Plants that assemble small appliances and electrical goods want to hand picking, placing and light press-in work to a machine on the bench. They need a four-axis SCARA robot that bolts to a table. An existing 220 V cabinet holds the drives and controls, and two 12 mm cables join it to the robot.

The robot runs two shifts in a clean, dry hall. The load must not fall when power fails, and the robot must still know its position after it has been unplugged. Solid stops must catch an arm that overruns; they may need repair afterwards. Motors and belts are changed on site with hand tools.

The maker is a small robot builder with its own machine shop and 600 robots a year to sell. Moulds must open in two halves without slides, and its foundry sets at most twelve chills in a mould.

| Target | Value |
|---|---|
| Reach, payload | 600 mm, 10 kg |
| Downward press | 200 N |
| Shoulder, elbow speed | 375°/s, 600°/s |
| Time to reach either, fully loaded | 0.4 s at most |
| Lift speed, stroke | 1,300 mm/s, 300 mm |
| Tool turn | ±360°; 2,700°/s with light tools |
| Tool inertia | up to 0.3 kg m², slower |
| Shoulder, elbow swing | at least ±120°, ±135° |
| Lowest tool end | 50 mm above the table or lower |
| Repeatability in the plane | ±0.02 mm |
| Base on the table, without cables | within 350 × 260 mm |
| Height in any position | 1,100 mm at most |
| Mass | 32 kg at most |
| Table holes | four M10 on a 200 mm square, two 8 mm dowels |
| Tool seat | 25 mm h7, 35 mm or more free, bore 15 mm or more |
| User lines to the arm | 15 wires on DA-15 connectors; two 6 mm and two 4 mm air tubes |
| Factory cost without cabinet | €5,000 |

## Design

**What the joints must move**

I start with the arm straight and 10 kg at the tool. The payload alone gives 10 × 0.6² = 3.6 kg m² about the shoulder. With arms, motors and shaft I estimate 6.5. About the elbow I estimate 2.3, of which the payload is 1.4. To reach 375°/s (6.5 rad/s) in 0.4 s the shoulder needs about 106 N m. The elbow needs 60 N m for 600°/s.

Repeatability rules out gears with backlash, so both joints get strain-wave reducers. Size 25 at the shoulder gives 82 N m rated and 178 peak; size 20 at the elbow gives 33 and 73. Each flexspline is fixed, so the true ratios are 81 and 51, and the motors turn at about 5,060 and 5,100 rpm, under their 6,000. The 750 W shoulder motor could give 2.39 × 81 = 194 N m continuously, so the reducer sets the limit and the drive must respect it. Each reducer has its own crossed-roller bearing, which also takes the tilting moment: 200 × 0.6 = 120 N m when pressing at the shoulder. That saves a second bearing.

**Where three motors go**

The elbow motor could sit in the base and drive through a belt, to lighten the arm. But it weighs 1.15 kg and stands on the elbow axis, so it adds only 1.15 × 0.225² = 0.06 kg m² to the shoulder's 6.5. I put it on the outer arm, shaft down, and the inner arm then carries no lead at all.

This decides how the reach is split. Behind the shaft come the lift motor at 125.5 mm, an intermediate pulley at 197.7 mm and the tool-turning motor at 269 mm. With a 275 mm outer arm that last motor would stand 6 mm from the elbow axis, inside the elbow motor. So the outer arm is 375 mm and the inner one 225 mm. The price is a larger dead zone round the base.

The inner arm is a hollow 6063 extrusion, 122 × 60 mm, with 8 mm skins and 4.5 mm walls, sawn to 343 mm. A casting would need another pattern and core. Pressing puts about 3 MPa into its plain section, so stiffness governs. A turned cup at each joint ties both skins to the output screws; otherwise one skin would carry the joint alone.

The outer arm is an A356 casting, open at the top so that a two-part box makes it with one core. An open tub twists easily, so a screwed 6 mm aluminium deck closes it ahead of the elbow. A closed casting would be one piece, but its core would have to hang through windows and the lower belt would be threaded blind. With a loose deck I hook that belt on at the bench and lay it round its pulley in plain view.

The pedestal is A356 too, with 4.5 mm walls and a 20 mm foot. Welding it from plate would take jigs and many hours at 600 a year.

**One shaft, two nuts**

Lifting could use a screw beside a splined shaft, with a carriage between them. That needs a fixed mast longer than the stroke. I take one hollow 25 mm shaft with both screw and spline grooves: an upper screw nut lifts it and a lower spline nut turns it. The controller must turn the screw nut along with the tool, or the shaft climbs its own helix.

The lift motor gives 0.64 N m through 48:72 teeth, or 0.96 N m at the nut. With 25 mm lead that is 2π × 0.96 / 0.025 = 241 N, and about 200 N after losses. At 1,300 mm/s the motor turns at 4,680 rpm. The 1.3 N m brake holds 490 N before losses, against 111 N of load and shaft. Gravity also tries to spin the shaft down its helix, so the turning motor has a brake as well.

Turning needs about 10:1. A third strain-wave unit would have to clear the nut and would cost too much. One belt stage from a 16-tooth pinion needs 162 teeth, 258 mm across, in a nose 136 mm wide. Two stages, 24:72 and 16:54, give 10.1:1, with 5.8 N m rated and 17.4 peak. The pulleys I make are cut from toothed bar, the driven ones with laser-cut rims. Both upper motors use the same bent steel plate, slotted for belt tension.

**Stops that get hit**

At full speed the shoulder holds ½ × 6.5 × 6.54² ≈ 139 J and the elbow about 125 J. Metal against metal would break something dear, so each blow crushes 8 mm of nylon. With the drive still pushing, that is about 19 kN at the shoulder and 17 kN at the elbow. The pins are hardened dowels, 20 and 16 mm, seated in both skins of the beam. First contact comes at 137° and 155°, outside the controlled ±132° and ±150°.

A falling load lands its upper collar on a 44 mm rubber tube; over the whole travel that is 11.3 × 9.81 × 0.357 = 40 J. A loose rubber washer ends the upward travel.

**Lines over the top**

Leads through the joints would need hollow motors. A 40 mm conduit instead rises from a ledge on the pedestal, arches over, and enters the outer arm through a ball-bearing swivel near the elbow. Harness, conduit, ledge and user panel are built and tested as one unit that plugs in at both ends. Two lithium cells behind the rear panel keep all four encoders' turn counts, even with the cabinet unplugged.

I build upwards: shoulder drive into the pedestal, beam, elbow drive in its casting, spline nut, deck with belt, shaft with screw nut, motors, cable unit, cover. Each reducer's motor pilot runs right through its flange, so the motor comes out with its wave generator on and the arms stay bolted. The shoulder motor leaves by the pedestal's lower window. The cover is a two-plate moulding with 3° of draft on its sides, and lifts along the conduit for belt work.

**Check against the brief**

- Reach and payload: 600 mm met by the axis lengths; 10 kg is what the drives are sized for. The moment on both reducer bearings is still to be checked against their maker's ratings.
- Press: the lift motor's peak, about 600 N, covers short presses. Holding 200 N for long isn't shown: it rests on guessed losses, which must be measured before the motor is settled.
- Speeds: the motors reach them on all axes, at 5,360 rpm at most; with 10 kg on the shaft they are to be tested. With shoulder and elbow both at full speed and the arm straight, the load pulls outward with 10 × (0.225 × 6.5² + 0.375 × 17²) ≈ 1,180 N. On a lowered shaft that bends the shaft and tilts the elbow's bearing by over 400 N m, so the controller must slow the arm when a heavy load hangs low. Acceleration: 0.24 s at the shoulder and 0.33 s at the elbow on estimated inertia; to be tested.
- Tool turn: ±360° met, limited in software only. With 0.3 kg m² the peak torque gives 58 rad/s², too little to reach 2,700°/s within the range. Full speed needs a tool under about 0.1 kg m².
- Swing: ±132° and ±150°, met for each joint by itself. With the elbow folded, the outer arm can strike the conduit and ledge behind the base, so the controller must bar that zone. Stroke: 356.5 mm between buffers, 300 used, met.
- Lowest tool end: about 20 mm above the table with the 300 mm used from the top, met. The buffers would let it go 36 mm below the table face, and only software protects the table. This stays open: the tube must stop the collar at least 36 mm sooner, plus its own crush.
- Repeatability: to be tested.
- Base: 307 × 230 mm with the ledge, met. Height: 983 mm with the shaft up, met.
- Mass: I book 25 kg, but the pieces add up nearer 28.5 kg. Either meets 32 kg.
- Table holes: four for M10 on a 200 mm square, two 8 mm for dowels, met. User lines: 15 wires on DA-15, two 6 mm and two 4 mm tubes, met. Tool seat: 25 mm h7, 40 mm free, 18 mm bore, met.
- Cabinet: both 12 mm cables have glands and sockets, but a separate 4 mm earth lead is needed; the buyer is still to be asked.
- Load held and position kept without power: met by the two brakes (490 N against 111 N) and the cells (4.8 Ah at 0.2 mA, over two years).
- Overrun stops: sized by the sums above, with the rotors' energy still to come on top; to be tested. The upward washer has no sum yet: its 4 mm must be checked for ½ × 11.3 × 1.3² ≈ 9.5 J plus the spinning nut's energy.
- Two-shift running: the life of reducers, belts and conduit is to be tested.
- Motor and belt changes: hand tools are enough for the screws, but for a belt that runs round either nut the shaft and its screw nut must come out first. The time on site is to be tested.
- Moulds: cover and end caps draw straight, without undercuts, met. Chills: the two large castings are likely to need all twelve; to be proved at the foundry.
- Cost: not costed; quotes and shop hours must be set against €5,000 before release. The open casting, belt stages, extruded beam, shared plates and laser-cut rims serve it.

Weak spots I accept: shoulder and elbow have no brakes and can be pushed when power is off. A full-speed crash of shoulder or elbow loads its dowel's seat to about yield, so that seat is inspected when the nylon is renewed. The shaft has no bellows, which suits only a clean, dry hall.

design.py (build123d, millimetres) builds the pieces and their assembly, and ends with product, the parts list, where each made piece names the folder of its shop programs. Its other words: bodies: what moves as one, the first standing still; joins: how the copies of a body hold; joints: a tree, each at 0 in the pose drawn; flexible: thin and springy; stops: copies that meet at the end of a range; couples: gears, screws, belts and cables; cables: drawn only; order: each copy with the way it comes from, and how far; show: about six seconds of the product at work; stands: false if it is held, hung or bolted down; mounted: what a wall, door or bench holds; in_place: wound, tied or threaded where it sits; yearly: how many are made in a year; spec: the ratings, loads, sizes and flows of such a product; drives: what moves each axis; tools: tool points with their payload; unit: two parts of one bought reducer or screw. Part 1 of 4:

FILE: design.py
"""Four-axis SCARA robot, 600 mm reach, 10 kg payload. J1 stands at the origin and the arm points along +x."""

import functools
import math
from typing import NamedTuple

from build123d import *


UP, DOWN, FORE, AFT, LEFT, RIGHT = (0, 0, 1), (0, 0, -1), (1, 0, 0), (-1, 0, 0), (0, 1, 0), (0, -1, 0)
ON_BASE = (Align.CENTER, Align.CENTER, Align.MIN)
PITCH = {3: 0.5, 4: 0.7, 5: 0.8, 6: 1, 8: 1.25, 10: 1.5, 12: 1.75, 14: 1, 16: 1.5, 22: 1.5, 36: 1.5}
CLEAR = {3: 3.4, 4: 4.5, 5: 5.5, 6: 6.6, 8: 9, 10: 11}
COUNTERSINK = 6.72  # ISO 10642 M3
CLINCH, CLINCH_SHANK = {3: (4.2, 6.3, 1.5), 4: (5.4, 7.9, 2)}, 0.9  # self-clinching nuts: hole, diameter and height of the body
PILOT_PLAY, TOP_PLATE_PLAY, PRESS = 0.04, 0.12, 0.08  # off the diameter of a spigot, and onto that of a pressed rim
DOWEL_OVER, STOP_PIN_FIT = 0.01, 0.03  # onto the diameter of a hardened m6 pin, and off the bores that such pins are pressed into
MARK_W, MARK_DEPTH = 2, 1.5  # zero marks, on the left of J1 and J2
EDGE_BREAK = 0.3
MOULD_FILLET, ROOT_FILLET = 1.25, 0.7  # in the mouldings' inside corners: half a wall, and less where a skin that shows would sink over them


class Holes(NamedTuple):
    """Like holes: (x, y, z) of each mouth, the way in, diameter and depth."""
    mouths: list
    way: tuple
    d: float
    depth: float
    kind: str = "drilled"  # all go through, but "tapped blind" and "bored blind"; also "tapped", "reamed" and "countersunk"
    head: tuple = ()  # diameter and depth of a counterbore


class Round(NamedTuple):
    """A round piece along z: where it starts, and (diameter, z of its end) for each step outside and inside."""
    start: float
    outside: list
    inside: list = []
    edge: float = 0.5  # lead-in chamfer on every edge


class Reducer(NamedTuple):
    """A hat-type strain-wave reducer; z runs from the flexspline's flange to the output face."""
    ratio: int
    d: float
    ring_circle: float
    screw: int
    flange: float
    ring_top: float
    height: float
    spline_d: float
    spline_circle: float
    cup_d: float
    floor: float  # of the motor flange that it stands on
    cup_seal: float  # bores of its two O-rings
    spline_seal: float
    access: float  # opening in the arm's far skin, over the output screws


class Motor(NamedTuple):
    """An AC servo motor; z = 0 is its mounting face, and the shaft points to +z."""
    side: float
    length: float
    flange: float
    pilot: float
    circle: float
    shaft_d: float
    shaft_length: float
    key_length: float
    lead: tuple  # the way that its leads leave the plugs
    brake: float = 0


class Groove(NamedTuple):
    """A timing pulley's groove. Each flank is an arc about the opposite end of the width, which lies on the pitch circle."""
    cord_height: float  # of the pitch circle over the teeth
    width: float
    flank: float
    depth: float
    tip: float  # radii of the corners
    root: float


class Pulley(NamedTuple):
    """For an S3M or S5M belt."""
    teeth: int
    pitch: int

    @property
    def d(self):
        """Over the teeth: the belt's cords lie outside it, on the pitch circle."""
        return round(self.teeth * self.pitch / math.pi - 2 * GROOVES[self.pitch].cord_height, 2)


def circle(d, count, z, start=0):
    return [(d / 2 * math.cos(a), d / 2 * math.sin(a), z) for a in (math.radians(start + 360 * k / count) for k in range(count))]


def pairs(places, z):
    """Each (x, y) on both sides of the middle plane."""
    return [(x, side * y, z) for x, y in places for side in (1, -1)]


def polar(r, angle):
    return r * math.cos(math.radians(angle)), r * math.sin(math.radians(angle))


def shifted(points, x=0, y=0):
    return [(p[0] + x, p[1] + y, p[2]) for p in points]


def belt_span(small, large, length):
    """Centre distance at which a belt of this pitch length is taut."""
    free = length - small.pitch * (small.teeth + large.teeth) / 2
    step = small.pitch * (large.teeth - small.teeth) / math.pi
    return round((free + math.sqrt(free ** 2 - 2 * step ** 2)) / 4, 1)


# ---------------------------------------------------------------- axes
INNER_LENGTH, OUTER_LENGTH = 225, 375
REACH = INNER_LENGTH + OUTER_LENGTH
J1_RANGE, J2_RANGE, J4_RANGE = 132, 150, 360
PAYLOAD, PRESS_FORCE = 10, 200

# ---------------------------------------------------------------- bought drives
REDUCER_25 = Reducer(80, 110, 102, 4, 3.5, 25, 37, 85, 77, 61, 15, 89, 65, 94)
REDUCER_20 = Reducer(50, 90, 84, 3, 3, 19, 33.5, 70, 62, 49, 15, 73, 51, 78)
RING_SCREWS, SPLINE_SCREWS, DIAPHRAGM_T = 12, 16, 0.7
CUP_CORD, SPLINE_CORD, MOTOR_CORD, SQUEEZED = 2, 1.5, 1.5, 0.78  # O-ring cords, and the share of them that the seats leave
J1_MOTOR = Motor(80, 122, 8, 70, 90, 19, 35, 13, LEFT)
J2_MOTOR = Motor(60, 105, 6.5, 50, 70, 14, 30, 13, DOWN)
J3_MOTOR = Motor(60, 80, 6.5, 50, 70, 11, 30, 20, RIGHT)
J4_MOTOR = Motor(60, 108, 6.5, 50, 70, 11, 30, 20, LEFT, brake=28)
MOTOR_SPIGOT, ENCODER_LENGTH = 3, 24
PLUG = (13, 20, 14)  # height, width and length of a motor's plug

# ---------------------------------------------------------------- pedestal
BACK, FOOT_FRONT, FOOT_HALF, FOOT_T = -169, 83, 115, 20
FOOT_CORNERS, FOOT_BLEND = (8, 20), 2  # rear and front radius, and the blend into the column
FOOT_DRAFT = 1  # on its top, from the middle outward
FOOT_RELIEF, FOOT_RELIEF_T = (-124, 0), 1  # across its underside, between the bolts
COLUMN_R, COLUMN_DRAFT, DECK, DECK_EDGE = 81, 1, 320, 4
COLLAR_D, COLLAR_FROM, COLLAR_RUN, TOP_SEAT = 155, 292, 30, 326
WALL, FLOOR_T, DECK_T, FRAME_T, CORE_FILLET, CAST_FILLET = 4.5, 6, 10, 10, 6, 3
TOP_BORE, TOP_RING_BOTTOM = 124, 306
WINDOW_HALF, WINDOWS = 60, ((16, 175), (195, 304))  # behind the two panels
BOLT_MIDDLE, BOLT_PITCH, DOWEL_OFFSET = -44, 200, (60, 102)  # four M10 floor bolts and two 8 H7 dowels
PANEL_SCREW_Y, PANEL_SCREW_Z, LEDGE_SCREW_Z = 68, (10, 176), (190, 311)
EARTH_X, EARTH_Z, EARTH_PITCH, EARTH_PAD = BACK + FRAME_T, 23, 11, (10, 58, 30)  # milled pad behind the lower window: thickness, width and top
SOCKET_AT, SOCKET_EARS, SOCKET, SOCKET_PLUG = (-90, 46), 32, (54, 27, 44), 24  # the cabinet cables' ends, on the floor
POLE_PITCH, POLE_ROWS, POLE_EDGE, PLUG_HOOD, PLUG_KEY = 5.08, 4, 1.4, 1.5, 2.5  # a plug's nose stands out round its poles, and its hood round the nose
HARNESS_BAY, J1_BAY = (-9, 5), (16, 2)  # middle of a socket's two plugs, and their columns of poles
SECTOR_R, SECTOR_HALF_ANGLE, SECTOR_T = (79, 104), 37, 21
SECTOR_SCREW_ANGLE, SECTOR_DOWEL_ANGLE, SECTOR_DOWEL = 5, 14, (10, 20)  # the dowels take a blow's thrust, the screws its tipping
SECTOR_DOWEL_PLAY = 0.1  # onto the deck's two holes: both dowels slip in, and still bear long before the screws' shanks do
J1_BUFFER, BUFFER_CORNER = (22, SECTOR_T, 18), 1  # a nylon pad forms each end of the sector; a crash ploughs the stop pin 8 mm into it, and it is renewed
BUFFER_SCREW_Z, BUFFER_FLOOR = 6, 4  # its screw lies under the pin's path
SECTOR_SCREWS, SECTOR_DOWELS = ([polar(sum(SECTOR_R) / 2, 180 - angle)] for angle in (SECTOR_SCREW_ANGLE, SECTOR_DOWEL_ANGLE))
TOP_PLATE_CIRCLE, TOP_PLATE_SCREWS = 140, 8


def column_half(z):
    return COLUMN_R - z * math.tan(math.radians(COLUMN_DRAFT))


FOOT_HOLES = Holes(pairs([(BOLT_MIDDLE + s * BOLT_PITCH / 2, BOLT_PITCH / 2) for s in (-1, 1)], 0), UP, CLEAR[10], FOOT_T + 1)
FOOT_DOWELS = Holes([(BOLT_MIDDLE + s * DOWEL_OFFSET[0], s * DOWEL_OFFSET[1], 0) for s in (-1, 1)], UP, 8, FOOT_T + 1, "reamed")
EARTH_TAPS = Holes([(EARTH_X, k * EARTH_PITCH, EARTH_Z) for k in (-1, 1, 0)], FORE, 4, EARTH_PAD[0], "tapped")  # supply, harness, rear panel
SHIELD_TAPS = EARTH_TAPS._replace(mouths=pairs([(EARTH_X, 2 * EARTH_PITCH)], EARTH_Z))  # the two sockets' shells
SOCKET_TAPS = Holes(pairs([(SOCKET_AT[0] + s * SOCKET_EARS, SOCKET_AT[1]) for s in (-1, 1)], 0), UP, 4, FLOOR_T, "tapped")
TOP_TAPS = Holes(circle(TOP_PLATE_CIRCLE, TOP_PLATE_SCREWS, TOP_SEAT, 22.5), DOWN, 5, 12, "tapped blind")
SECTOR_TAPS = Holes(pairs(SECTOR_SCREWS, DECK), DOWN, 8, DECK_T, "tapped")
SECTOR_DOWEL_HOLES = Holes(pairs(SECTOR_DOWELS, DECK), DOWN, SECTOR_DOWEL[0] + SECTOR_DOWEL_PLAY, DECK_T, "reamed")
EYE_TAPS = Holes(pairs([(-146, 57)], DECK), DOWN, 10, DECK_T, "tapped")  # for lifting eyes; plugged in use
PANEL_TAPS = Holes([(BACK, s * PANEL_SCREW_Y, z) for z in PANEL_SCREW_Z for s in (1, -1)], FORE, 4, 6.5, "tapped blind")
LEDGE_TAPS = Holes([(BACK, s * PANEL_SCREW_Y, z) for z in LEDGE_SCREW_Z for s in (1, -1)], FORE, 4, 6.5, "tapped blind")
RATING_PLATE_HOLES = Holes([(x, -column_half(z), z) for x in (-103, -39) for z in (34, 71)], LEFT, 2.5, WALL + 1)
SECTOR_HOLES = Holes(pairs(SECTOR_SCREWS, SECTOR_T), DOWN, CLEAR[8], SECTOR_T, head=(14, 11))
SECTOR_DOWEL_SEATS = Holes(pairs(SECTOR_DOWELS, 0), UP, SECTOR_DOWEL[0] - STOP_PIN_FIT, SECTOR_DOWEL[1] - DECK_T + 0.5, "bored blind")  # a press fit; in the deck the dowels are a slip fit
BUFFER_HOLE = Holes([(0, BUFFER_SCREW_Z - SECTOR_T / 2, J1_BUFFER[2])], DOWN, CLEAR[4], J1_BUFFER[2], head=(7.5, J1_BUFFER[2] - BUFFER_FLOOR))

# ---------------------------------------------------------------- rear panels: drawn flat, x across, y up, z outward
PANEL_T, PANEL_INSET, PANEL_CORNER = 3, 1.5, 3
PANEL_Z, LEDGE_PLATE_Z = (3, 183), (183.5, 317)
LEDGE_OUT, LEDGE_HALF, LEDGE_TIP_HALF, LEDGE_CORNER, LEDGE_BLEND = 55, 35, 29, 8, 4
LEDGE_SLOPE = (220, 277)  # height of its underside at the plate and at its tip
LEDGE_WALL, LEDGE_TOP_T = 4.5, 10
ANCHOR_Z, ANCHOR_BOSS = 270, (28, 245)  # height at which the harness leaves the ledge; width and top of the boss under its tie bracket
CONDUIT_D, CONDUIT_OUT, FITTING_THREAD, FITTING_BORE, FITTING_HEIGHT, FITTING_SEAT, FITTING_TURN = 40, 26, 36, 29, 45, 14, 64
UNION_THREAD, UNION_HEX, UNION_NUT_T, UNION_OUT, UNION_IN = 14, 19, 4, 8, 17
REAR_UNIONS = [(-24, 76 + 25 * k) for k in range(4)]  # two for 6 mm tube, then two for 4 mm
REAR_DSUB, EARTH_GLAND_AT, EARTH_GLAND_THREAD = (30, 126), (30, 86), 16
TRUNK_D, EARTH_LEAD_D = 12, 4  # the cabinet's cables, on which the glands' seals are drawn tight
REAR_STUD_AT, STUD_LENGTH, LUG_T, EARTH_WASHER = (21, 60), 10, 0.8, (4.3, 8, 0.5)  # the panel's earth stud, behind the gland plate
DSUB_SCREWS, DSUB_SHELL, DSUB_CUTOUT, DSUB_DEPTH = 33.3, (27.5, 10.7, 4.5), (28.5, 11.6), 9  # DA-15 to IEC 60807: its rear shell, and the depth over its plug
GLAND_PLATE, GLAND_PLATE_T, GLAND_Z, GLAND_X, GLAND_THREAD, GLAND_WINDOW = (96, 50), 4, 40, 23, 22, (72, 28)  # the cabinet cables' sockets pass the window
GLAND_SCREWS = [(x, GLAND_Z + s * 19.5) for x in (-42, 0, 42) for s in (-1, 1)]
BRACKET_SCREW_Z = (131, 161)
PANEL_HOLES = Holes([(s * PANEL_SCREW_Y, z, PANEL_T) for z in PANEL_SCREW_Z for s in (1, -1)], DOWN, CLEAR[4], PANEL_T)
UNION_HOLES = Holes([(*p, PANEL_T) for p in REAR_UNIONS], DOWN, UNION_THREAD + 0.4, PANEL_T)
GLAND_NUT_HOLES = Holes([(*p, PANEL_T) for p in GLAND_SCREWS], DOWN, CLINCH[4][0], PANEL_T)
REAR_STUD_HOLE = Holes([(*REAR_STUD_AT, PANEL_T)], DOWN, 4, PANEL_T)
REAR_DSUB_TAPS = Holes([(REAR_DSUB[0], REAR_DSUB[1] + s * DSUB_SCREWS / 2, PANEL_T) for s in (-1, 1)], DOWN, 3, PANEL_T, "tapped")
BRACKET_TAPS = Holes([(0, z, PANEL_T) for z in BRACKET_SCREW_Z], DOWN, 3, PANEL_T, "tapped")
EARTH_GLAND_HOLE = Holes([(*EARTH_GLAND_AT, PANEL_T)], DOWN, EARTH_GLAND_THREAD + 0.4, PANEL_T)
GLAND_PLATE_HOLES = Holes([(*p, GLAND_PLATE_T) for p in GLAND_SCREWS], DOWN, CLEAR[4], GLAND_PLATE_T)
GLAND_TAPS = Holes([(s * GLAND_X, GLAND_Z, GLAND_PLATE_T) for s in (-1, 1)], DOWN, GLAND_THREAD, GLAND_PLATE_T, "tapped")
LEDGE_HOLES = Holes([(s * PANEL_SCREW_Y, z, 0) for z in LEDGE_SCREW_Z for s in (1, -1)], UP, CLEAR[4], PANEL_T)
FITTING_TAP = Holes([(0, DECK, CONDUIT_OUT)], RIGHT, FITTING_THREAD, LEDGE_TOP_T + 3, "tapped")

# ---------------------------------------------------------------- encoder back-up, drawn flat on the bracket's web
SHEET_T, SHEET_BEND = 2, 2
BRACKET_WEB, BRACKET_Z, BRACKET_FOOT, BRACKET_Y = 112, (112, 168), 17, -11
HOLDER_AT, HOLDER, HOLDER_SCREWS = (48, 140), (33, 57, 13), 28
CELL_D, CELL_LENGTH, CELL_PITCH = 14.3, 50.3, 16
BOARD_AT, BOARD, BOARD_T, BOARD_SCREWS, BOARD_LIFT = (90, 140), (40, 52), 1.6, (32, 44), 6
BOARD_HOLES = Holes(pairs([(s * BOARD_SCREWS[0] / 2, BOARD_SCREWS[1] / 2) for s in (-1, 1)], BOARD_T), DOWN, 3.2, BOARD_T)
BOARD_SOCKETS = {"cells": (-12, 0), "J1 encoder": (12, 12), "J2 to J4 encoders": (12, -3)}
BRACKET_HOLES = Holes([(SHEET_T, z, BRACKET_Y) for z in BRACKET_SCREW_Z], AFT, CLEAR[3], SHEET_T)
HOLDER_NUT_HOLES = Holes([(HOLDER_AT[0], HOLDER_AT[1] + s * HOLDER_SCREWS / 2, 0) for s in (-1, 1)], DOWN, CLINCH[3][0], SHEET_T)
STANDOFF_HOLES = Holes([(x + BOARD_AT[0], y + BOARD_AT[1], 0) for x, y, _ in BOARD_HOLES.mouths], DOWN, CLINCH[3][0], SHEET_T)

# ---------------------------------------------------------------- inner arm: z = 0 is its underside
ARM_Z, ARM_H, ARM_HALF, ARM_CROWN, ARM_CORNER, ARM_ENDS = 348, 60, 61, 2, 3, (-63, 280)
ARM_FLOOR, ARM_WALL, ARM_FILLET = 8, 4.5, 10
ARM_TOP = ARM_Z + ARM_H
ARM_PILOT, LID, LID_T, LID_CORNER, LID_SCREWS = 40, 100, 2, 11, 40
CAP_RIM, CAP_BULGE_R, CAP_WALL, CAP_SEAT, CAP_NOTCH, CAP_SCREWS = 5, 130, 2.5, 3, 8.4, (53.5, 24.5)
STOP_PIN_X, STOP_PIN, STOP_PIN_OUT = 92, (20, 75), 18  # it stands in both skins
BLOCK_REAR, BLOCK_T, BLOCK_CORNER = -108, 10, 1  # from J2
J2_STOP, BLOCK_FACE = 155, (75, 95)  # the angle at which the chassis' rib lies flat on the nylon block, and the span along the rib; a crash crushes it 8 mm, and it is renewed
BLOCK_PIN_X, BLOCK_PIN, BLOCK_PIN_OUT, BLOCK_SCREW_X = -94, (16, 65), 9.5, -79.5  # the pin, in line with the blow, stands in both skins; the screw only keeps the block on
RANGE_STOP_ANGLE, ARM_MARK_Y = 30, 53  # a cap screw in a spare tap at this angle narrows J1 or J2 on that side
LID_PLACES = [(sx * LID_SCREWS, LID_SCREWS) for sx in (-1, 1)]
ARM_J1_HOLES = Holes(circle(REDUCER_25.spline_circle, SPLINE_SCREWS, 0), UP, CLEAR[4], ARM_FLOOR)
ARM_J2_HOLES = Holes(shifted(circle(REDUCER_20.spline_circle, SPLINE_SCREWS, ARM_H), INNER_LENGTH), DOWN, CLEAR[3], ARM_FLOOR)
TOP_LID_TAPS = Holes(pairs(LID_PLACES, ARM_H - LID_T), DOWN, 3, ARM_FLOOR - LID_T, "tapped")
BOTTOM_LID_TAPS = Holes(shifted(pairs(LID_PLACES, LID_T), INNER_LENGTH), UP, 3, ARM_FLOOR - LID_T, "tapped")
STOP_PIN_HOLE = Holes([(STOP_PIN_X, 0, 0)], UP, STOP_PIN[0] - STOP_PIN_FIT, STOP_PIN[1] - STOP_PIN_OUT, "bored blind")
J1_RANGE_TAPS = Holes(pairs([polar(STOP_PIN_X, RANGE_STOP_ANGLE)], 0), UP, 12, ARM_FLOOR + 2, "tapped")
BLOCK_PIN_HOLE = Holes([(BLOCK_PIN_X, 0, BLOCK_T)], DOWN, BLOCK_PIN[0] + 0.25, BLOCK_T)
BLOCK_PIN_SEAT = Holes([(INNER_LENGTH + BLOCK_PIN_X, 0, ARM_H)], DOWN, BLOCK_PIN[0] - STOP_PIN_FIT, BLOCK_PIN[1] - BLOCK_PIN_OUT, "bored blind")
BLOCK_TAP = Holes([(INNER_LENGTH + BLOCK_SCREW_X, 0, ARM_H)], DOWN, 4, ARM_FLOOR, "tapped")
CAP_TAPS = [Holes([(x, sy * CAP_SCREWS[0], ARM_H / 2 + sz * CAP_SCREWS[1]) for sy in (-1, 1) for sz in (-1, 1)], way, 4, 9, "tapped blind") for x, way in zip(ARM_ENDS, (FORE, AFT))]
LID_HOLES = Holes(pairs(LID_PLACES, LID_T), DOWN, CLEAR[3], LID_T, "countersunk")
BLOCK_HOLE = Holes([(BLOCK_SCREW_X, 0, BLOCK_T)], DOWN, CLEAR[4], BLOCK_T, head=(7.5, 4.5))

# ---------------------------------------------------------------- J1 and J2: z = 0 is the reducer's flange face
NECK_T, NECK_RECESS, TOP_PLATE_TOP, NECK_D = 6, 2, 342, 116
J1_Z = ARM_Z - NECK_T - REDUCER_25.height
J2_Z = ARM_TOP + NECK_T + REDUCER_20.height
FLANGE_D, FLANGE_CIRCLE, FLANGE_RECESS, FLANGE_PAD = 112, 102, 3, (92, 3)
MOTOR_SEAL_OVER, MOTOR_GROOVE_W, PILOT_LEAD_IN = 3, 2, 0.3  # the motor's O-ring lies in a face groove, its bore this much over the pilot
WASHER_D, WASHER_T, WASHER_CIRCLE = 34, 3, 26
ARM_CUP_WALL, ARM_CUP_FLOOR, ARM_CUP_RIM, ARM_CUP_LEDGE = 3, 4, 5, 6
OUTPUT_DOWEL, OUTPUT_DOWEL_IN = 24, 4  # length of the pin that clocks cup, arm, neck and reducer, and its depth in the reducer
PLATE_MARK_Y = (54, 63)


def flange_bore(gear, motor, top):
    """The motor's pilot, which runs right through so that the motor comes out with its wave generator, and the reducer's seat.
    The recess in that seat frees the flexspline's diaphragm, and holds an O-ring under its clamped rim."""
    return [(motor.pilot, -SQUEEZED * CUP_CORD), (gear.cup_seal + 2 * CUP_CORD, 0), (gear.d, top)]


def motor_seal_circle(motor):
    return motor.pilot + MOTOR_SEAL_OVER + MOTOR_CORD


def neck(gear, outside):
    """z = 0 is the reducer's output face. An O-ring in its recess seals the grease in."""
    return Round(-NECK_RECESS, [*outside, (ARM_PILOT - PILOT_PLAY, NECK_T + 4)], [(gear.spline_d, 0), (gear.spline_seal + 2 * SPLINE_CORD, SQUEEZED * SPLINE_CORD)], 0.4)


def arm_cup(gear):
    """Ties the beam's two skins together: the output screws clamp its floor, at z = 0, to one, and its rim is pressed into the other."""
    top = ARM_H - ARM_FLOOR - LID_T - 0.2
    return Round(0, [(gear.access - 2, top - ARM_CUP_RIM), (gear.access + PRESS, top)], [(gear.spline_circle - 2 * ARM_CUP_LEDGE, ARM_CUP_FLOOR), (gear.access - 2 - 2 * ARM_CUP_WALL, top)], 0.3)


TOP_PLATE = Round(-REDUCER_25.floor, [(TOP_BORE - 2, TOP_SEAT - J1_Z - 8), (TOP_BORE - TOP_PLATE_PLAY, TOP_SEAT - J1_Z), (COLLAR_D, TOP_PLATE_TOP - J1_Z)], flange_bore(REDUCER_25, J1_MOTOR, TOP_PLATE_TOP - J1_Z), PILOT_LEAD_IN)
J2_FLANGE = Round(-REDUCER_20.floor, [(FLANGE_PAD[0], FLANGE_PAD[1] - REDUCER_20.floor), (FLANGE_D, FLANGE_RECESS)], flange_bore(REDUCER_20, J2_MOTOR, FLANGE_RECESS), PILOT_LEAD_IN)
J1_NECK = neck(REDUCER_25, [(92, 1), (NECK_D, NECK_T)])
J2_NECK = neck(REDUCER_20, [(77, NECK_T)])
WASHER = Round(0, [(WASHER_D, WASHER_T)], [(CLEAR[4], WASHER_T)], 0.3)
TOP_PLATE_HOLES = Holes(circle(TOP_PLATE_CIRCLE, TOP_PLATE_SCREWS, TOP_PLATE_TOP - J1_Z, 22.5), DOWN, CLEAR[5], TOP_PLATE_TOP - TOP_SEAT, head=(10, 6))
J2_FLANGE_HOLES = Holes(circle(FLANGE_CIRCLE, 6, J2_FLANGE.outside[0][1], 30), UP, CLEAR[5], FLANGE_RECESS - J2_FLANGE.outside[0][1])
WASHER_HOLES = Holes(circle(WASHER_CIRCLE, 3, WASHER_T, 60), DOWN, CLEAR[3], WASHER_T)


def ring_holes(gear):
    return Holes(circle(gear.ring_circle, RING_SCREWS, gear.ring_top), DOWN, CLEAR[gear.screw], gear.ring_top)


def ring_taps(gear):
    return Holes(circle(gear.ring_circle, RING_SCREWS, -gear.floor), UP, gear.screw, gear.floor, "tapped")


def spline_taps(gear):
    return Holes(circle(gear.spline_circle, SPLINE_SCREWS, gear.height), DOWN, gear.screw, 8.5, "tapped blind")


def neck_holes(gear):
    return Holes(circle(gear.spline_circle, SPLINE_SCREWS, NECK_T), DOWN, CLEAR[gear.screw], NECK_T)


def arm_cup_holes(gear):
    return Holes(circle(gear.spline_circle, SPLINE_SCREWS, 0), UP, CLEAR[gear.screw], ARM_CUP_FLOOR)


def dowel_hole(gear, z, way, depth, play=0, x=0, side=1):
    """Between two output screws; reamed, or with play drilled. side is -1 where the joint lies over."""
    at = polar(gear.spline_circle / 2, side * 180 / SPLINE_SCREWS)
    return Holes([(at[0] + x, at[1], z)], way, gear.screw + play, depth, "drilled" if play else "reamed")


ARM_J1_DOWEL, ARM_J2_DOWEL = dowel_hole(REDUCER_25, 0, UP, ARM_FLOOR), dowel_hole(REDUCER_20, ARM_H, DOWN, ARM_FLOOR, x=INNER_LENGTH, side=-1)


def neck_dowel_hole(gear):
    return dowel_hole(gear, NECK_T, DOWN, NECK_T)


def arm_cup_dowel_hole(gear):
    return dowel_hole(gear, 0, UP, ARM_CUP_FLOOR, 0.2)


def motor_holes(motor):
    return Holes(circle(motor.circle, 4, -motor.flange, 45), UP, CLEAR[5], motor.flange)


def motor_taps(gear, motor):
    """Blind, since the grease lies behind them."""
    return Holes(circle(motor.circle, 4, -gear.floor, 45), UP, 5, 9.5, "tapped blind")


def generator_taps(gear, motor):
    return Holes(circle(WASHER_CIRCLE, 3, motor.shaft_length - gear.floor, 60), DOWN, 3, 8, "tapped blind")


def shaft_tap(motor):
    return Holes([(0, 0, motor.shaft_length)], DOWN, 4, 11, "tapped blind")


# ---------------------------------------------------------------- belts
GROOVES = {3: Groove(0.38, 1.95, 1.98, 1.11, 0.3, 0.3), 5: Groove(0.48, 3.25, 3.31, 1.77, 0.55, 0.5)}  # S3M and S5M, to JIS B 1857-2
BELT_BACK = {3: 1.1, 5: 1.5}
J3_DRIVER, J3_DRIVEN, J3_BELT = Pulley(48, 3), Pulley(72, 3), 432
J4_DRIVER, IDLER_DRIVEN, J4_FIRST_BELT = Pulley(24, 3), J3_DRIVEN, 294
IDLER_DRIVER, J4_DRIVEN, J4_SECOND_BELT = Pulley(16, 5), Pulley(54, 5), 575
J3_MOTOR_X = OUTER_LENGTH - belt_span(J3_DRIVER, J3_DRIVEN, J3_BELT)
IDLER_X = OUTER_LENGTH - belt_span(IDLER_DRIVER, J4_DRIVEN, J4_SECOND_BELT)
J4_MOTOR_X = IDLER_X - belt_span(J4_DRIVER, IDLER_DRIVEN, J4_FIRST_BELT)
UPPER_BELT_Z, UPPER_BELT_W, LOWER_BELT_Z, LOWER_BELT_W = 497, 10, 449, 15
RIM_T, RIM_RISE, BELT_PLAY, SLOT_TRAVEL, BELT_HOOK = 1, 3, 1, 6, 28  # the last: how far back the second belt's loop is wide enough to pass the pinion's flange
UPPER_W, LOWER_W = UPPER_BELT_W + 2 * BELT_PLAY, LOWER_BELT_W + 2 * BELT_PLAY
UPPER_Z, LOWER_Z = UPPER_BELT_Z - BELT_PLAY, LOWER_BELT_Z - BELT_PLAY  # undersides of the pulleys

# ---------------------------------------------------------------- outer arm: x = 0 is J2, z is the height over the floor
CHASSIS_R, CHASSIS_BOTTOM, CHASSIS_TOP, CHASSIS_ROUND, CHASSIS_DRAFT = (82, 68), 420, 486, 30, 1.5
CHASSIS_WALL, BULKHEAD_X = 4, 60
ARM_DECK_X, ARM_DECK_T, ARM_DECK_CORNER, ARM_DECK_RIM, ARM_DECK_PLAY = (58, 322), 6, 11, 3, 0.3  # ahead of the elbow a screwed deck, sunk in the rim, closes the tub to a box
ARM_DECK_SEAT = CHASSIS_TOP - ARM_DECK_T
DECK_SCREW_X, DECK_SCREW_INSET, BULKHEAD_SCREW, DECK_PILLAR_R = (100, 147, 196, 255, 312), 9.5, (67, 30), 5
DECK_WINDOWS = [(J4_MOTOR_X, 0, 44), (IDLER_X, 0, 51), (J3_MOTOR_X, 0, 54), (297, -35, 24)]  # x, y and width: under the J4 motor, for idler and brake, and to try the second belt's tension
J2_RANGE_R, RANGE_BOSS, CHASSIS_MARK_DEPTH = 87, (20, 435), 3  # radius of the spare stop taps, and diameter and top of their bosses
BOSS_BOTTOM, ELBOW_BOSS_D, NOSE_BOSS_D, BOSS_BLEND = 411.5, 126, 91, 4
STOP_RIB, RIB_CORNER, RIB_BLEND = (119, 12), 4, 2  # its end and half width
PAD_BOTTOM, PADS = 419, [(295, 46, 26, 12), (420, 0, 14, 44)]  # x, y, length and width of the pads for the user's valves
PAD_TAP_PITCH = 15
POST_Y, PILLAR_R, LEG_SCREW_X, PLATE_POST_X, CHASSIS_EARTH = 62, 6, (-20, 32), (-18, 26), (74, 162)
HOLDER_SCREWS_AT, JACK_PIN, JACK_PIN_X = (19, 40), (6, 20), 10  # from the idler
HOUSING_CIRCLE, HOUSING_ANGLES, HOUSING_PILOT, HOUSING_SPIGOT, HOUSING_PILLAR_CIRCLE = 114, (40, 110), 100, 4, 105  # the pilot is bored in the four pillars under the housing's screws
J2_SEAT, SPLINE_SEAT, ELBOW_RING_D, NOSE_RING_D = J2_Z - FLANGE_RECESS, 434, 114, 96
RELIEF_D, RELIEF_TOP, RELIEF_DRAFT = 104, 429, 3  # cored out under the elbow's ring
RING_WEB, RING_WEB_TOP = 13, J2_SEAT + 2  # from that ring to the legs' pillars, which freeze through it; a wide one joins it to the bulkhead
NUT_BODY, NUT_FLANGE, NUT_CIRCLE, NUT_FLANGE_T, NUT_BODY_T = 66, 86, 75, 7, 16  # rotary nuts for a 25 mm screw-spline shaft
NUT_RACE, NUT_BARREL, NUT_SPIGOT, NUT_FACE_CIRCLE = 57, 47, 38, 48
NOSE_SCREW_CIRCLE = 81
HOUSING_SCREWS = [polar(HOUSING_CIRCLE / 2, a) for a in HOUSING_ANGLES]


def chassis_half(x):
    lean = (CHASSIS_R[0] - CHASSIS_R[1]) / OUTER_LENGTH
    return (CHASSIS_R[0] - lean * x) / math.sqrt(1 - lean ** 2)


DECK_SCREWS = [(x, round(chassis_half(x) - DECK_SCREW_INSET, 1)) for x in DECK_SCREW_X]
ARM_DECK_TAPS = Holes(pairs([BULKHEAD_SCREW, *DECK_SCREWS], ARM_DECK_SEAT), DOWN, 4, 12, "tapped blind")
ARM_DECK_HOLES = Holes(pairs([BULKHEAD_SCREW, *DECK_SCREWS], CHASSIS_TOP), DOWN, CLEAR[4], ARM_DECK_T)
LEG_TAPS = Holes(pairs([(x, POST_Y) for x in LEG_SCREW_X], CHASSIS_TOP), DOWN, 5, 12, "tapped blind")
POST_TAPS = Holes(pairs([(m + x, POST_Y) for m in (J3_MOTOR_X, J4_MOTOR_X) for x in PLATE_POST_X], CHASSIS_TOP), DOWN, 5, ARM_DECK_T, "tapped")
HOLDER_PLACES = [(s * HOLDER_SCREWS_AT[0], HOLDER_SCREWS_AT[1]) for s in (-1, 1)]
HOLDER_TAPS = Holes(shifted(pairs(HOLDER_PLACES, CHASSIS_TOP), IDLER_X), DOWN, 5, ARM_DECK_T, "tapped")
JACK_PIN_HOLES = Holes(pairs([(IDLER_X + JACK_PIN_X, POST_Y)], CHASSIS_TOP), DOWN, JACK_PIN[0], ARM_DECK_T, "reamed")
HOUSING_TAPS = Holes(shifted(pairs(HOUSING_SCREWS, CHASSIS_TOP), OUTER_LENGTH), DOWN, 5, 12, "tapped blind")
CHASSIS_EARTH_TAPS = Holes(pairs([polar(*CHASSIS_EARTH)], CHASSIS_TOP), DOWN, 4, 10, "tapped blind")  # harness, user panel
J2_FLANGE_TAPS = Holes(circle(FLANGE_CIRCLE, 6, J2_SEAT, 30), DOWN, 5, 12, "tapped blind")
SPLINE_RING_TAPS = Holes(shifted(circle(NUT_CIRCLE, 6, BOSS_BOTTOM, 30), OUTER_LENGTH), UP, 5, SPLINE_SEAT - BOSS_BOTTOM, "tapped")
NOSE_CAP_TAPS = Holes(shifted(circle(NOSE_SCREW_CIRCLE, 3, BOSS_BOTTOM, 60), OUTER_LENGTH), UP, 3, 8, "tapped blind")
J2_RANGE_TAPS = Holes(pairs([polar(J2_RANGE_R, RANGE_STOP_ANGLE)], CHASSIS_BOTTOM), UP, 10, RANGE_BOSS[1] - CHASSIS_BOTTOM, "tapped")
FIXTURE_HOLES = Holes([(x, 0, BOSS_BOTTOM) for x in (100, 111)], UP, CLEAR[5], CHASSIS_BOTTOM + CHASSIS_WALL - BOSS_BOTTOM)  # in the stop rib, beyond where the block strikes it
PAD_TAPS = Holes(pairs([(PADS[0][0] + s * PAD_TAP_PITCH / 2, PADS[0][1]) for s in (-1, 1)], PAD_BOTTOM), UP, 4, 8, "tapped")

# ---------------------------------------------------------------- shaft and nuts
SHAFT_D, SHAFT_BORE, SHAFT_Z, SHAFT_LENGTH, LEAD = 25, 18, 211, 662, 25  # tool end 25 h7; drawn without the screw's helical groove
GROOVE_D, GROOVE_DEPTH, TOOL_FLAT = 3.5, 1.3, (6, 16, 1)  # start, length and depth of the flat
HOME_DIMPLE = 141  # over the tool end
SHAFT_RING, SHAFT_RING_LAND, STOP_RECESS = (24, 27, 1.2), 3, (27.2, 4.3)  # snap ring SW 25; the upper collar's recess is too close for it to open
STOP_D, STOP_T, STOP_Z, STOP_SLIT, STOP_SCREW_X, STOP_SEAT, STOP_NOTCH, STOP_TURN = 44, 12, 251, 1.5, 17, 5, 8, 225
NOSE_CAP_Z, CHIMNEY_TOP, SCREW_SEAT = 371, 613, 527
LIFT_BUFFER, LIFT_BUFFER_PROUD, BUFFER_SEAT, BUFFER_ROOM = (26, 36, 44), 1, 4, 40  # bore, diameter and length of the tube in the chimney; depth of its seat, and the bore that it bulges in
CHIMNEY_WELL = 22  # the upper collar sinks into it as the tube gives: 9 mm at full speed, 17 mm in a free fall
LIFT_BUFFER_Z = CHIMNEY_TOP + LIFT_BUFFER_PROUD - LIFT_BUFFER[2]
NOSE_BUFFER, NOSE_LIP = (34, 48.6, 4), (45.5, 1.5)  # a loose washer, which the lower collar drives against the spline nut's end; bore and height of the lip that it lies on
SLEEVE_Z, SLEEVE_FLANGE_T = SCREW_SEAT + NUT_FLANGE_T, 5
SLEEVE_RELIEF = (NUT_RACE + 3, 1)  # over the turning nut's shoulder
UPPER_STOP_Z = SHAFT_Z + SHAFT_LENGTH - STOP_T
J3_RANGE = [CHIMNEY_TOP + LIFT_BUFFER_PROUD - UPPER_STOP_Z, NOSE_CAP_Z + NOSE_LIP[1] - STOP_Z - STOP_T]
COVER_WALL = 2.5
STOP_COLLAR = Round(0, [(STOP_D, STOP_T)], [(SHAFT_D, STOP_T - STOP_RECESS[1]), (STOP_RECESS[0], STOP_T)], 0.3)
STOP_TAP = Holes([(STOP_SCREW_X, -STOP_SLIT / 2, STOP_T / 2)], RIGHT, 4, 17, "tapped")
STOP_HOLE = Holes([(STOP_SCREW_X, STOP_SEAT, STOP_T / 2)], RIGHT, CLEAR[4], STOP_SEAT)
NOSE_CAP = Round(NOSE_CAP_Z - BOSS_BOTTOM, [(56, -7.5, 9), (NOSE_BOSS_D, 0), (NUT_BODY - 0.1, 3)], [(NOSE_LIP[0], NOSE_CAP_Z - BOSS_BOTTOM + NOSE_LIP[1]), (NUT_BARREL + 2, 3)], 0.3)
NOSE_CAP_HOLES = Holes(circle(NOSE_SCREW_CIRCLE, 3, -7.5, 60), UP, CLEAR[3], 7.5, head=(6, 3.5))
HOUSING_FLANGE_T, HOUSING_ROOM, HOUSING_WINDOW_HALF = 6, 25, 37
HOUSING = Round(-HOUSING_SPIGOT, [(HOUSING_PILOT - PILOT_PLAY, 0), (126, HOUSING_FLANGE_T), (88, SCREW_SEAT - CHASSIS_TOP)], [(78, HOUSING_ROOM), (NUT_BODY, SCREW_SEAT - CHASSIS_TOP)])
HOUSING_HOLES = Holes(pairs(HOUSING_SCREWS, 0), UP, CLEAR[5], HOUSING_FLANGE_T)
SCREW_RING_TAPS = Holes(circle(NUT_CIRCLE, 6, SCREW_SEAT - CHASSIS_TOP, 30), DOWN, 5, 11, "tapped blind")
SLEEVE_TOP, CHIMNEY_CIRCLE = CHIMNEY_TOP - CHIMNEY_WELL - COVER_WALL - SLEEVE_Z, 47
BUFFER_SEAT_Z, SLEEVE_WEB_T = LIFT_BUFFER_Z - SLEEVE_Z, 5
SLEEVE = Round(0, [(NUT_FLANGE, SLEEVE_FLANGE_T), (54, SLEEVE_TOP)],
               [SLEEVE_RELIEF, (NUT_BARREL + 1, BUFFER_SEAT_Z - SLEEVE_WEB_T), (SHAFT_D + 1, BUFFER_SEAT_Z), (LIFT_BUFFER[1] + 0.2, BUFFER_SEAT_Z + BUFFER_SEAT), (BUFFER_ROOM, SLEEVE_TOP)])
SLEEVE_HOLES = Holes(circle(NUT_CIRCLE, 6, 0, 30), UP, CLEAR[5], SLEEVE_FLANGE_T)
SLEEVE_TAPS = Holes(circle(CHIMNEY_CIRCLE, 3, SLEEVE_TOP, 60), DOWN, 3, 7, "tapped blind")
NUT_RING_HOLES = Holes(circle(NUT_CIRCLE, 6, NUT_FLANGE_T, 30), DOWN, CLEAR[5], NUT_FLANGE_T)
SPLINE_NUT_TAPS = Holes(circle(NUT_FACE_CIRCLE, 6, LOWER_Z - RIM_T - SPLINE_SEAT), DOWN, 4, 9, "tapped blind")
SCREW_NUT_TAPS = Holes(circle(NUT_FACE_CIRCLE, 6, UPPER_Z + UPPER_W + RIM_T - SCREW_SEAT), UP, 4, 9, "tapped blind")

# ---------------------------------------------------------------- pulleys, idler, motor plates and brake
PULLEY_HUB, IDLER_D, IDLER_SHOULDER, KEY, KEYSEAT_DEPTH, KEYWAY_DEPTH = (19, 7), 12, 16, (12, 4), 2.5, 1.8  # DIN 6885 key, 4 x 4
LOWER_BEARING, UPPER_BEARING, SHIM = (32, 10, 18.4), (28, 8, 17.1), (12.1, 17, 1)  # outside, width and inner ring of bearings 6201, which is clamped, and 6001, which floats in the plane of the upper belt
HOLDER_BOTTOM, HOLDER_T, HOLDER_TOP, HOLDER_BOSSES, HOLDER_PLATE = -17, 6, 18, (47, 35), (56, 100)
LUG_X, LUG_Y, JACK_Z = (-12, -2), (52, 68), 9  # the holder's lugs for its two tension screws
RETAINER_T, RETAINER_CIRCLE, IDLER_WASHER, HUB_WASHER = 1.5, 40, (5.5, 18, 2), (4.3, 15, 1.5)
BEARING_Z = (CHASSIS_TOP + HOLDER_BOTTOM, CHASSIS_TOP + HOLDER_TOP - UPPER_BEARING[1])
IDLER_HUB, PINION_FLANGE_D, PINION_Z = (24, 14), 32, (LOWER_Z - RIM_T, LOWER_Z + LOWER_W + RIM_T)
IDLER_HUB_Z = CHASSIS_TOP + HOLDER_TOP + SHIM[2]
IDLER_Z, IDLER_TOP = PINION_Z[0] + 0.5, IDLER_HUB_Z + IDLER_HUB[1]
KEY_Z = (sum(PINION_Z) / 2, IDLER_HUB_Z + (IDLER_HUB[1] - 1) / 2)
OVER_TEETH = 2  # a pulley's faces are turned out to this much over its teeth
J3_NUT_PULLEY = Round(0, [(J3_DRIVEN.d + OVER_TEETH, UPPER_W)], [(NUT_SPIGOT, UPPER_W)], 0.3)
J4_NUT_PULLEY = Round(0, [(J4_DRIVEN.d + OVER_TEETH, LOWER_W)], [(NUT_SPIGOT, LOWER_W)], 0.3)
J3_MOTOR_PULLEY = Round(0, [(J3_DRIVER.d + OVER_TEETH, UPPER_W)], [(J3_MOTOR.shaft_d, UPPER_W)], 0.3)
J4_MOTOR_PULLEY = Round(-PULLEY_HUB[1], [(PULLEY_HUB[0], 0), (J4_DRIVER.d + OVER_TEETH, UPPER_W)], [(J4_MOTOR.shaft_d, UPPER_W)], 0.3)
IDLER_PINION = Round(-RIM_T, [(PINION_FLANGE_D, LOWER_W + RIM_T)], [(IDLER_D, LOWER_W + RIM_T)], 0.3)
IDLER_PULLEY = Round(0, [(IDLER_DRIVEN.d + OVER_TEETH, UPPER_W), (IDLER_HUB[0], IDLER_TOP - UPPER_Z)], [(NUT_SPIGOT, IDLER_HUB_Z - UPPER_Z), (IDLER_D, IDLER_TOP - UPPER_Z)], 0.3)
IDLER_SHAFT = Round(0, [(d, z - IDLER_Z) for d, z in ((IDLER_D - 0.02, PINION_Z[1]), (IDLER_SHOULDER, BEARING_Z[0]), (IDLER_D, IDLER_HUB_Z - SHIM[2]), (IDLER_D - 0.02, IDLER_TOP - 0.5))], [], 0.3)
SPACER_LENGTH = BEARING_Z[1] - BEARING_Z[0] - LOWER_BEARING[1]
SPACER = Round(0, [(IDLER_SHOULDER, SPACER_LENGTH)], [(IDLER_D + 0.2, SPACER_LENGTH)], 0.3)
IDLER_END_TAPS = [Holes([(0, 0, z)], way, 5, 10, "tapped blind") for z, way in ((0, UP), (IDLER_SHAFT.outside[-1][1], DOWN))]
JACK_TAPS = Holes(pairs([(LUG_X[0], POST_Y)], JACK_Z), FORE, 4, LUG_X[1] - LUG_X[0], "tapped")
IDLER_RIM_TAPS = Holes(circle(NUT_FACE_CIRCLE, 6, UPPER_W), DOWN, 4, UPPER_W, "tapped")
RETAINER_TAPS = Holes(circle(RETAINER_CIRCLE, 3, HOLDER_BOTTOM, 90), UP, 3, 8, "tapped blind")
RETAINER_HOLES = Holes(circle(RETAINER_CIRCLE, 3, 0, 90), UP, CLEAR[3], RETAINER_T)
PLATE_Z, PLATE_T, PLATE_BEND, PLATE_X, PLATE_HALF, TAB_FROM, TAB_DROP, TENSION_Z = 511, 5, 5, (-33, 36), 69, 53, 22, -10
TAB_X = PLATE_X[0] - 1 - PLATE_BEND  # inner face of the tabs
POST_HEX, BRAKE_CIRCLE, BRAKE = 10, 62, (50, 20, 69, 3.5)  # body and flange: diameter and length
BRAKE_PLATE_T, BRAKE_PLATE_D, BRAKE_PLATE_FLAT, BRAKE_EAR = 5, 74, 33, 16  # the brake's plate slides on the deck with the motor's; its flat passes the idler's rim
BRAKE_Z = CHASSIS_TOP + BRAKE_PLATE_T + BRAKE[3]
BRAKE_POST, BRAKE_POST_CIRCLE, BRAKE_POST_ANGLE = (4, 7.1, PLATE_Z - CHASSIS_TOP), 86, 65  # two self-clinching standoffs, both outside the belt's loop: thread, diameter and length
BRAKE_HUB_SQUARE, BRAKE_HUB_T, BRAKE_DISC_T = 19, 10, 4
BRAKE_HUB = Round(0, [(24, BRAKE_HUB_T)], [(J3_MOTOR.shaft_d, BRAKE_HUB_T)], 0.3)
BRAKE_HUB_Z = UPPER_Z - BRAKE_HUB_T
BRAKE_SOCKET_AT, BRAKE_SOCKET, BRAKE_SOCKET_EAR, BRAKE_LEAD_ANGLE = (48, 42), (10, 8, 12), 10, 30  # on the deck, from the J3 motor
PLATE_MOTOR_TAPS = Holes(circle(J3_MOTOR.circle, 4, PLATE_T, 45), DOWN, 5, PLATE_T, "tapped")
PLATE_POST_HOLES = Holes(circle(BRAKE_POST_CIRCLE, 2, PLATE_T, BRAKE_POST_ANGLE), DOWN, CLEAR[4], PLATE_T)

BRAKE_POST_HOLES = Holes(circle(BRAKE_POST_CIRCLE, 2, BRAKE_PLATE_T, BRAKE_POST_ANGLE), DOWN, BRAKE_POST[1], BRAKE_PLATE_T)
BRAKE_TAPS = Holes(circle(BRAKE_CIRCLE, 3, BRAKE_PLATE_T), DOWN, 4, BRAKE_PLATE_T, "tapped")
BRAKE_SOCKET_TAP = Holes([(J3_MOTOR_X + BRAKE_SOCKET_AT[0], BRAKE_SOCKET_AT[1] + BRAKE_SOCKET_EAR, CHASSIS_TOP)], DOWN, 3, ARM_DECK_T, "tapped")
TENSION_TAPS = Holes(pairs([(TAB_X - PLATE_T, POST_Y)], TENSION_Z), FORE, 4, PLATE_T, "tapped")
BRAKE_HOLES = Holes(circle(BRAKE_CIRCLE, 3, -BRAKE[3]), UP, CLEAR[4], BRAKE[3])


def face_holes(width):
    return Holes(circle(NUT_FACE_CIRCLE, 6, width), DOWN, CLEAR[4], width)


def set_screw_taps(d, z, size=3):
    """Opposite the key, and a quarter turn on. The key carries the torque; these only place the piece along the shaft."""
    wall = (d - J3_MOTOR.shaft_d) / 2 + 0.5
    return [Holes([(-d / 2, 0, z)], FORE, size, wall, "tapped"), Holes([(0, d / 2, z)], RIGHT, size, wall, "tapped")]


J3_PULLEY_TAPS = set_screw_taps(J3_DRIVER.d, UPPER_W / 2, 4)
J4_PULLEY_TAPS = set_screw_taps(PULLEY_HUB[0], -PULLEY_HUB[1] / 2)
BRAKE_HUB_TAPS = set_screw_taps(BRAKE_HUB_SQUARE, BRAKE_HUB_T - 3)

# ---------------------------------------------------------------- cover: x = 0 is J2, z = 0 is its rim
COVER_Z, COVER_R, COVER_STEP, COVER_DRAFT, COVER_ROUND = 483, (85.6, 71.6), 2, 3, 16
ROOF = [(-95, 154), (-45, 160), (0, 166), (45, 172), (85, 175), (125, 173), (175, 165), (225, 150), (275, 132), (325, 109), (375, 84), (415, 62), (460, 37)]
CREASE = [(-95, 123), (-45, 126), (0, 128), (45, 127), (85, 122), (120, 112), (150, 99), (190, 81), (230, 66), (280, 53), (340, 42), (400, 35), (460, 32)]
CHIMNEY_D, CHIMNEY_DRAFT, CHIMNEY_BLEND = 59, 2, 6
CHIMNEY_SEAT = 6.2  # under the head of each screw in its well
WELL_X, WELL_HALF, WELL_CORNER, WELL_DRAFT, OPENING_X, OPENING_HALF = (-40, 115), 42, 8, 8, 100, 36.5  # on the user panel

# ---------------------------------------------------------------- user panel: z = 0 is its top, x = 0 the conduit
USER_AT, USER_TILT = (-9, 0, 640), 4
USER_OUTLINE = [(-43, 40), (-20, 59), (66, 59), (82, 45), (118, 45)]
USER_UNIONS = [(70, 12), (70, -12), (47, 12), (47, -12)]
USER_DSUB, LAMP_AT, BUTTON_AT = (90, 0), (90, 28), (90, -28)
LEG_WEB_Y, LEG_X, LEG_TOP_X, LEG_FOOT_Y, LEG_TOP_Y, LEG_WINDOW = 41, (-28, 53), (-17, 63), 70, 57, (44, 96)
LEG_T, LEG_BEND, LEG_TOP_SCREWS = 3, 3, [(-8, 51), (54, 51)]
COVER_SCREWS, USER_STUD_AT = [(-31, 33), (107, 33)], (-24, -45)
SWIVEL_BEARING, SWIVEL_CIRCLE, SPINDLE_PROUD, CIRCLIP = (45, 58, 7, 51.5), 65, 3, (43.8, 48.4, 1.5)  # bearing 6809, and snap ring SW 45, which has no lugs
RING_PLAY = 0.1  # along a snap ring's groove
SWIVEL_FLOOR = -SHEET_T - SWIVEL_BEARING[2]
SWIVEL_SEAT = Round(SWIVEL_FLOOR - 5, [(72, -SHEET_T)], [(55, SWIVEL_FLOOR), (SWIVEL_BEARING[1], -SHEET_T)])
SPINDLE = Round(SWIVEL_FLOOR - 4.5, [(SWIVEL_BEARING[0] - 0.02, -SHEET_T), (49, SPINDLE_PROUD)], [(FITTING_THREAD, SPINDLE_PROUD)], 0.4)
SPINDLE_FLATS = 46  # for the spanner that holds it while the conduit fitting is tightened
SWIVEL_TAPS = Holes(circle(SWIVEL_CIRCLE, 4, -SHEET_T, 45), DOWN, 3, -SHEET_T - SWIVEL_SEAT.start, "tapped")
TIE_Y, TIE_FOOT, TIE_DROP, TIE_WIDTHS, TIE_NECK = 14, 22, 14, (26, 14, 8), 6  # the tie bracket beside the harness: widths of foot, finger and neck
TIE_R, TIE_BAND, TIE_SCREW_ANGLE = 13.6, (4.8, 1.2), 15
TIE_Z = SWIVEL_SEAT.start - SHEET_T - SHEET_BEND - 1  # top of the neck
TIE_SCREWS = [polar(SWIVEL_CIRCLE / 2, 90 + s * TIE_SCREW_ANGLE) for s in (-1, 1)]
TIE_TAPS = SWIVEL_TAPS._replace(mouths=[(*p, -SHEET_T) for p in TIE_SCREWS])
ANCHOR_TAPS = Holes([(x, ANCHOR_Z - y, 0) for x, y in TIE_SCREWS], UP, 3, 7, "tapped blind")  # in the ledge
TIE_HOLES = Holes([(*p, SWIVEL_SEAT.start - SHEET_T) for p in TIE_SCREWS], UP, CLEAR[3], SHEET_T)
USER_SWIVEL_HOLES = Holes(circle(SWIVEL_CIRCLE, 4, 0, 45), DOWN, CLEAR[3], SHEET_T)
USER_LEG_HOLES = Holes(pairs(LEG_TOP_SCREWS, 0), DOWN, CLEAR[4], SHEET_T)
USER_CUT_HOLES = [USER_SWIVEL_HOLES, USER_LEG_HOLES, Holes([(0, 0, 0)], DOWN, 53, SHEET_T), Holes([(*p, 0) for p in USER_UNIONS], DOWN, UNION_THREAD + 0.4, SHEET_T),
                  Holes([(*LAMP_AT, 0), (*BUTTON_AT, 0)], DOWN, 8.3, SHEET_T)]
COVER_NUT_HOLES = Holes(pairs(COVER_SCREWS, 0), DOWN, CLINCH[4][0], SHEET_T)
USER_STUD_HOLE = Holes([(*USER_STUD_AT, 0)], DOWN, 4, SHEET_T)
USER_DSUB_HOLES = Holes(pairs([(USER_DSUB[0], DSUB_SCREWS / 2)], 0), DOWN, 3.2, SHEET_T)

# ---------------------------------------------------------------- where the frames of the pieces lie
OVER = Rot(180, 0, 0)
HOME = Pos(0, 0, 0)
REAR = Plane((BACK, 0, 0), x_dir=RIGHT, z_dir=AFT).location
GLANDS = REAR * Pos(0, 0, PANEL_T)
ANCHOR = REAR * Pos(0, ANCHOR_Z, -SWIVEL_SEAT.start) * Rot(0, 0, 180)
WEB = Plane((BACK, BRACKET_Y, 0), x_dir=FORE, z_dir=RIGHT).location
BOARD_PLACE = WEB * Pos(*BOARD_AT, BOARD_LIFT)
J1 = Pos(0, 0, J1_Z)
INNER = Pos(0, 0, ARM_Z)
OUTER = Pos(INNER_LENGTH, 0, 0)
J2 = OUTER * Pos(0, 0, J2_Z) * OVER
NOSE = Pos(REACH, 0, 0)
IDLER = OUTER * Pos(IDLER_X, 0, 0)
J3_AXIS, J4_AXIS = OUTER * Pos(J3_MOTOR_X, 0, 0), OUTER * Pos(J4_MOTOR_X, 0, 0)
J1_MOTOR_PLACE = J1 * Pos(0, 0, -REDUCER_25.floor) * Rot(0, 0, 90)
J2_MOTOR_PLACE = J2 * Pos(0, 0, -REDUCER_20.floor) * Rot(0, 0, 180)
J3_MOTOR_PLACE = J3_AXIS * Pos(0, 0, PLATE_Z + PLATE_T) * OVER * Rot(0, 0, -90)
J4_MOTOR_PLACE = J4_AXIS * Pos(0, 0, PLATE_Z + PLATE_T) * OVER * Rot(0, 0, 90)
USER_ON_ARM = Pos(*USER_AT) * Rot(0, -USER_TILT, 0)
USER = OUTER * USER_ON_ARM
BASE_FITTING, ARM_FITTING = Pos(BACK - CONDUIT_OUT, 0, DECK), USER * Pos(0, 0, SPINDLE_PROUD)
CAPS = [Plane((x, 0, ARM_Z + ARM_H / 2), x_dir=LEFT, z_dir=way).location for x, way in zip(ARM_ENDS, (AFT, FORE))]
LIDS = [INNER * Pos(0, 0, ARM_H - LID_T), INNER * Pos(INNER_LENGTH, 0, LID_T) * OVER]
STOPS = [NOSE * Pos(0, 0, z) * Rot(0, 0, STOP_TURN) for z in (STOP_Z, UPPER_STOP_Z)]
SECTOR_ENDS = [Rot(0, 0, s * (180 - SECTOR_HALF_ANGLE)) * Plane((sum(SECTOR_R) / 2, s * J1_BUFFER[2], SECTOR_T / 2), x_dir=(s, 0, 0), z_dir=(0, -s, 0)).location for s in (1, -1)]
BUFFER_TAPS = [Holes([tuple((end * Pos(BUFFER_HOLE.mouths[0][:2])).position)], tuple(-end.z_axis.direction), 4, 9.5, "tapped blind") for end in SECTOR_ENDS]
OUTPUTS = [J1 * Pos(0, 0, REDUCER_25.height), J2 * Pos(0, 0, REDUCER_20.height)]
ARM_CUPS = [place * Pos(0, 0, NECK_T + ARM_FLOOR) for place in OUTPUTS]
UNIONS = [REAR * Pos(*p) for p in REAR_UNIONS] + [USER * Pos(*p, -SHEET_T) for p in USER_UNIONS]  # under the panels
DSUBS = [REAR * Pos(*REAR_DSUB, PANEL_T) * Rot(0, 0, 90), USER * Pos(*USER_DSUB) * Rot(0, 0, 90)]
SOCKETS = [Pos(p) for p in pairs([SOCKET_AT], FLOOR_T)]  # power, then encoders


# ================================================================ features that many pieces share
def barrel(d, z0, z1, at=(0, 0), mode=Mode.ADD):
    with Locations((*at, z0)):
        Cylinder(d / 2, z1 - z0, align=ON_BASE, mode=mode)


def slab(sketch, z0, z1, mode=Mode.ADD, taper=0):
    extrude(Pos(0, 0, z0) * sketch, abs(z1 - z0), dir=UP if z1 > z0 else DOWN, taper=taper, mode=mode)


def oblong(length, width, corner=0, at=(0, 0)):
    with BuildSketch() as sketch:
        with Locations(at):
            RectangleRounded(length, width, corner) if corner else Rectangle(length, width)
    return sketch.sketch


def annulus(bore, d):
    with BuildSketch() as sketch:
        Circle(d / 2)
        Circle(bore / 2, mode=Mode.SUBTRACT)
    return sketch.sketch


def hexagon(across, sides=6):
    with BuildSketch() as sketch:
        RegularPolygon(across / 2, sides, major_radius=False)
    return sketch.sketch


def polygon(points, plane=Plane.XY):
    """A face through (x, y) or (x, y, radius of that corner)."""
    with BuildSketch(plane) as sketch:
        Polygon(*[p[:2] for p in points], align=None)
        for p in points:
            if len(p) > 2:
                fillet(sketch.vertices().sort_by_distance((*p[:2], 0))[0], p[2])
    return sketch.sketch


def slots(places, d, travel):
    with BuildSketch() as sketch:
        with Locations(*[p[:2] for p in places]):
            SlotCenterToCenter(travel, d)
    return sketch.sketch


def bend_section(corner, along, down, t, r, plane):
    """An angle of sheet: its outer corner, and the signed lengths of its two legs."""
    (x, y), sx, sy = corner, math.copysign(t, along), math.copysign(t, down)
    return polygon([(x, y, r + t), (x + along, y), (x + along, y + sy), (x + sx, y + sy, r), (x + sx, y + down), (x, y + down)], plane)


def hole_section(holes):
    """(r, depth) round half of one hole."""
    r, depth = holes.d / 2, holes.depth
    if holes.kind == "tapped blind":
        core, end = r - PITCH[holes.d] / 2, depth + 2 * PITCH[holes.d]
        return [(0, 0), (r, 0), (r, depth), (core, depth), (core, end), (0, end + 0.6 * core)]
    if holes.kind == "countersunk":
        return [(0, 0), (COUNTERSINK / 2, 0), (r, COUNTERSINK / 2 - r), (r, depth), (0, depth)]
    if holes.head:
        return [(0, -0.5), (holes.head[0] / 2, -0.5), (holes.head[0] / 2, holes.head[1]), (r, holes.head[1]), (r, depth), (0, depth)]
    return [(0, 0), (r, 0), (r, depth), (0, depth)]
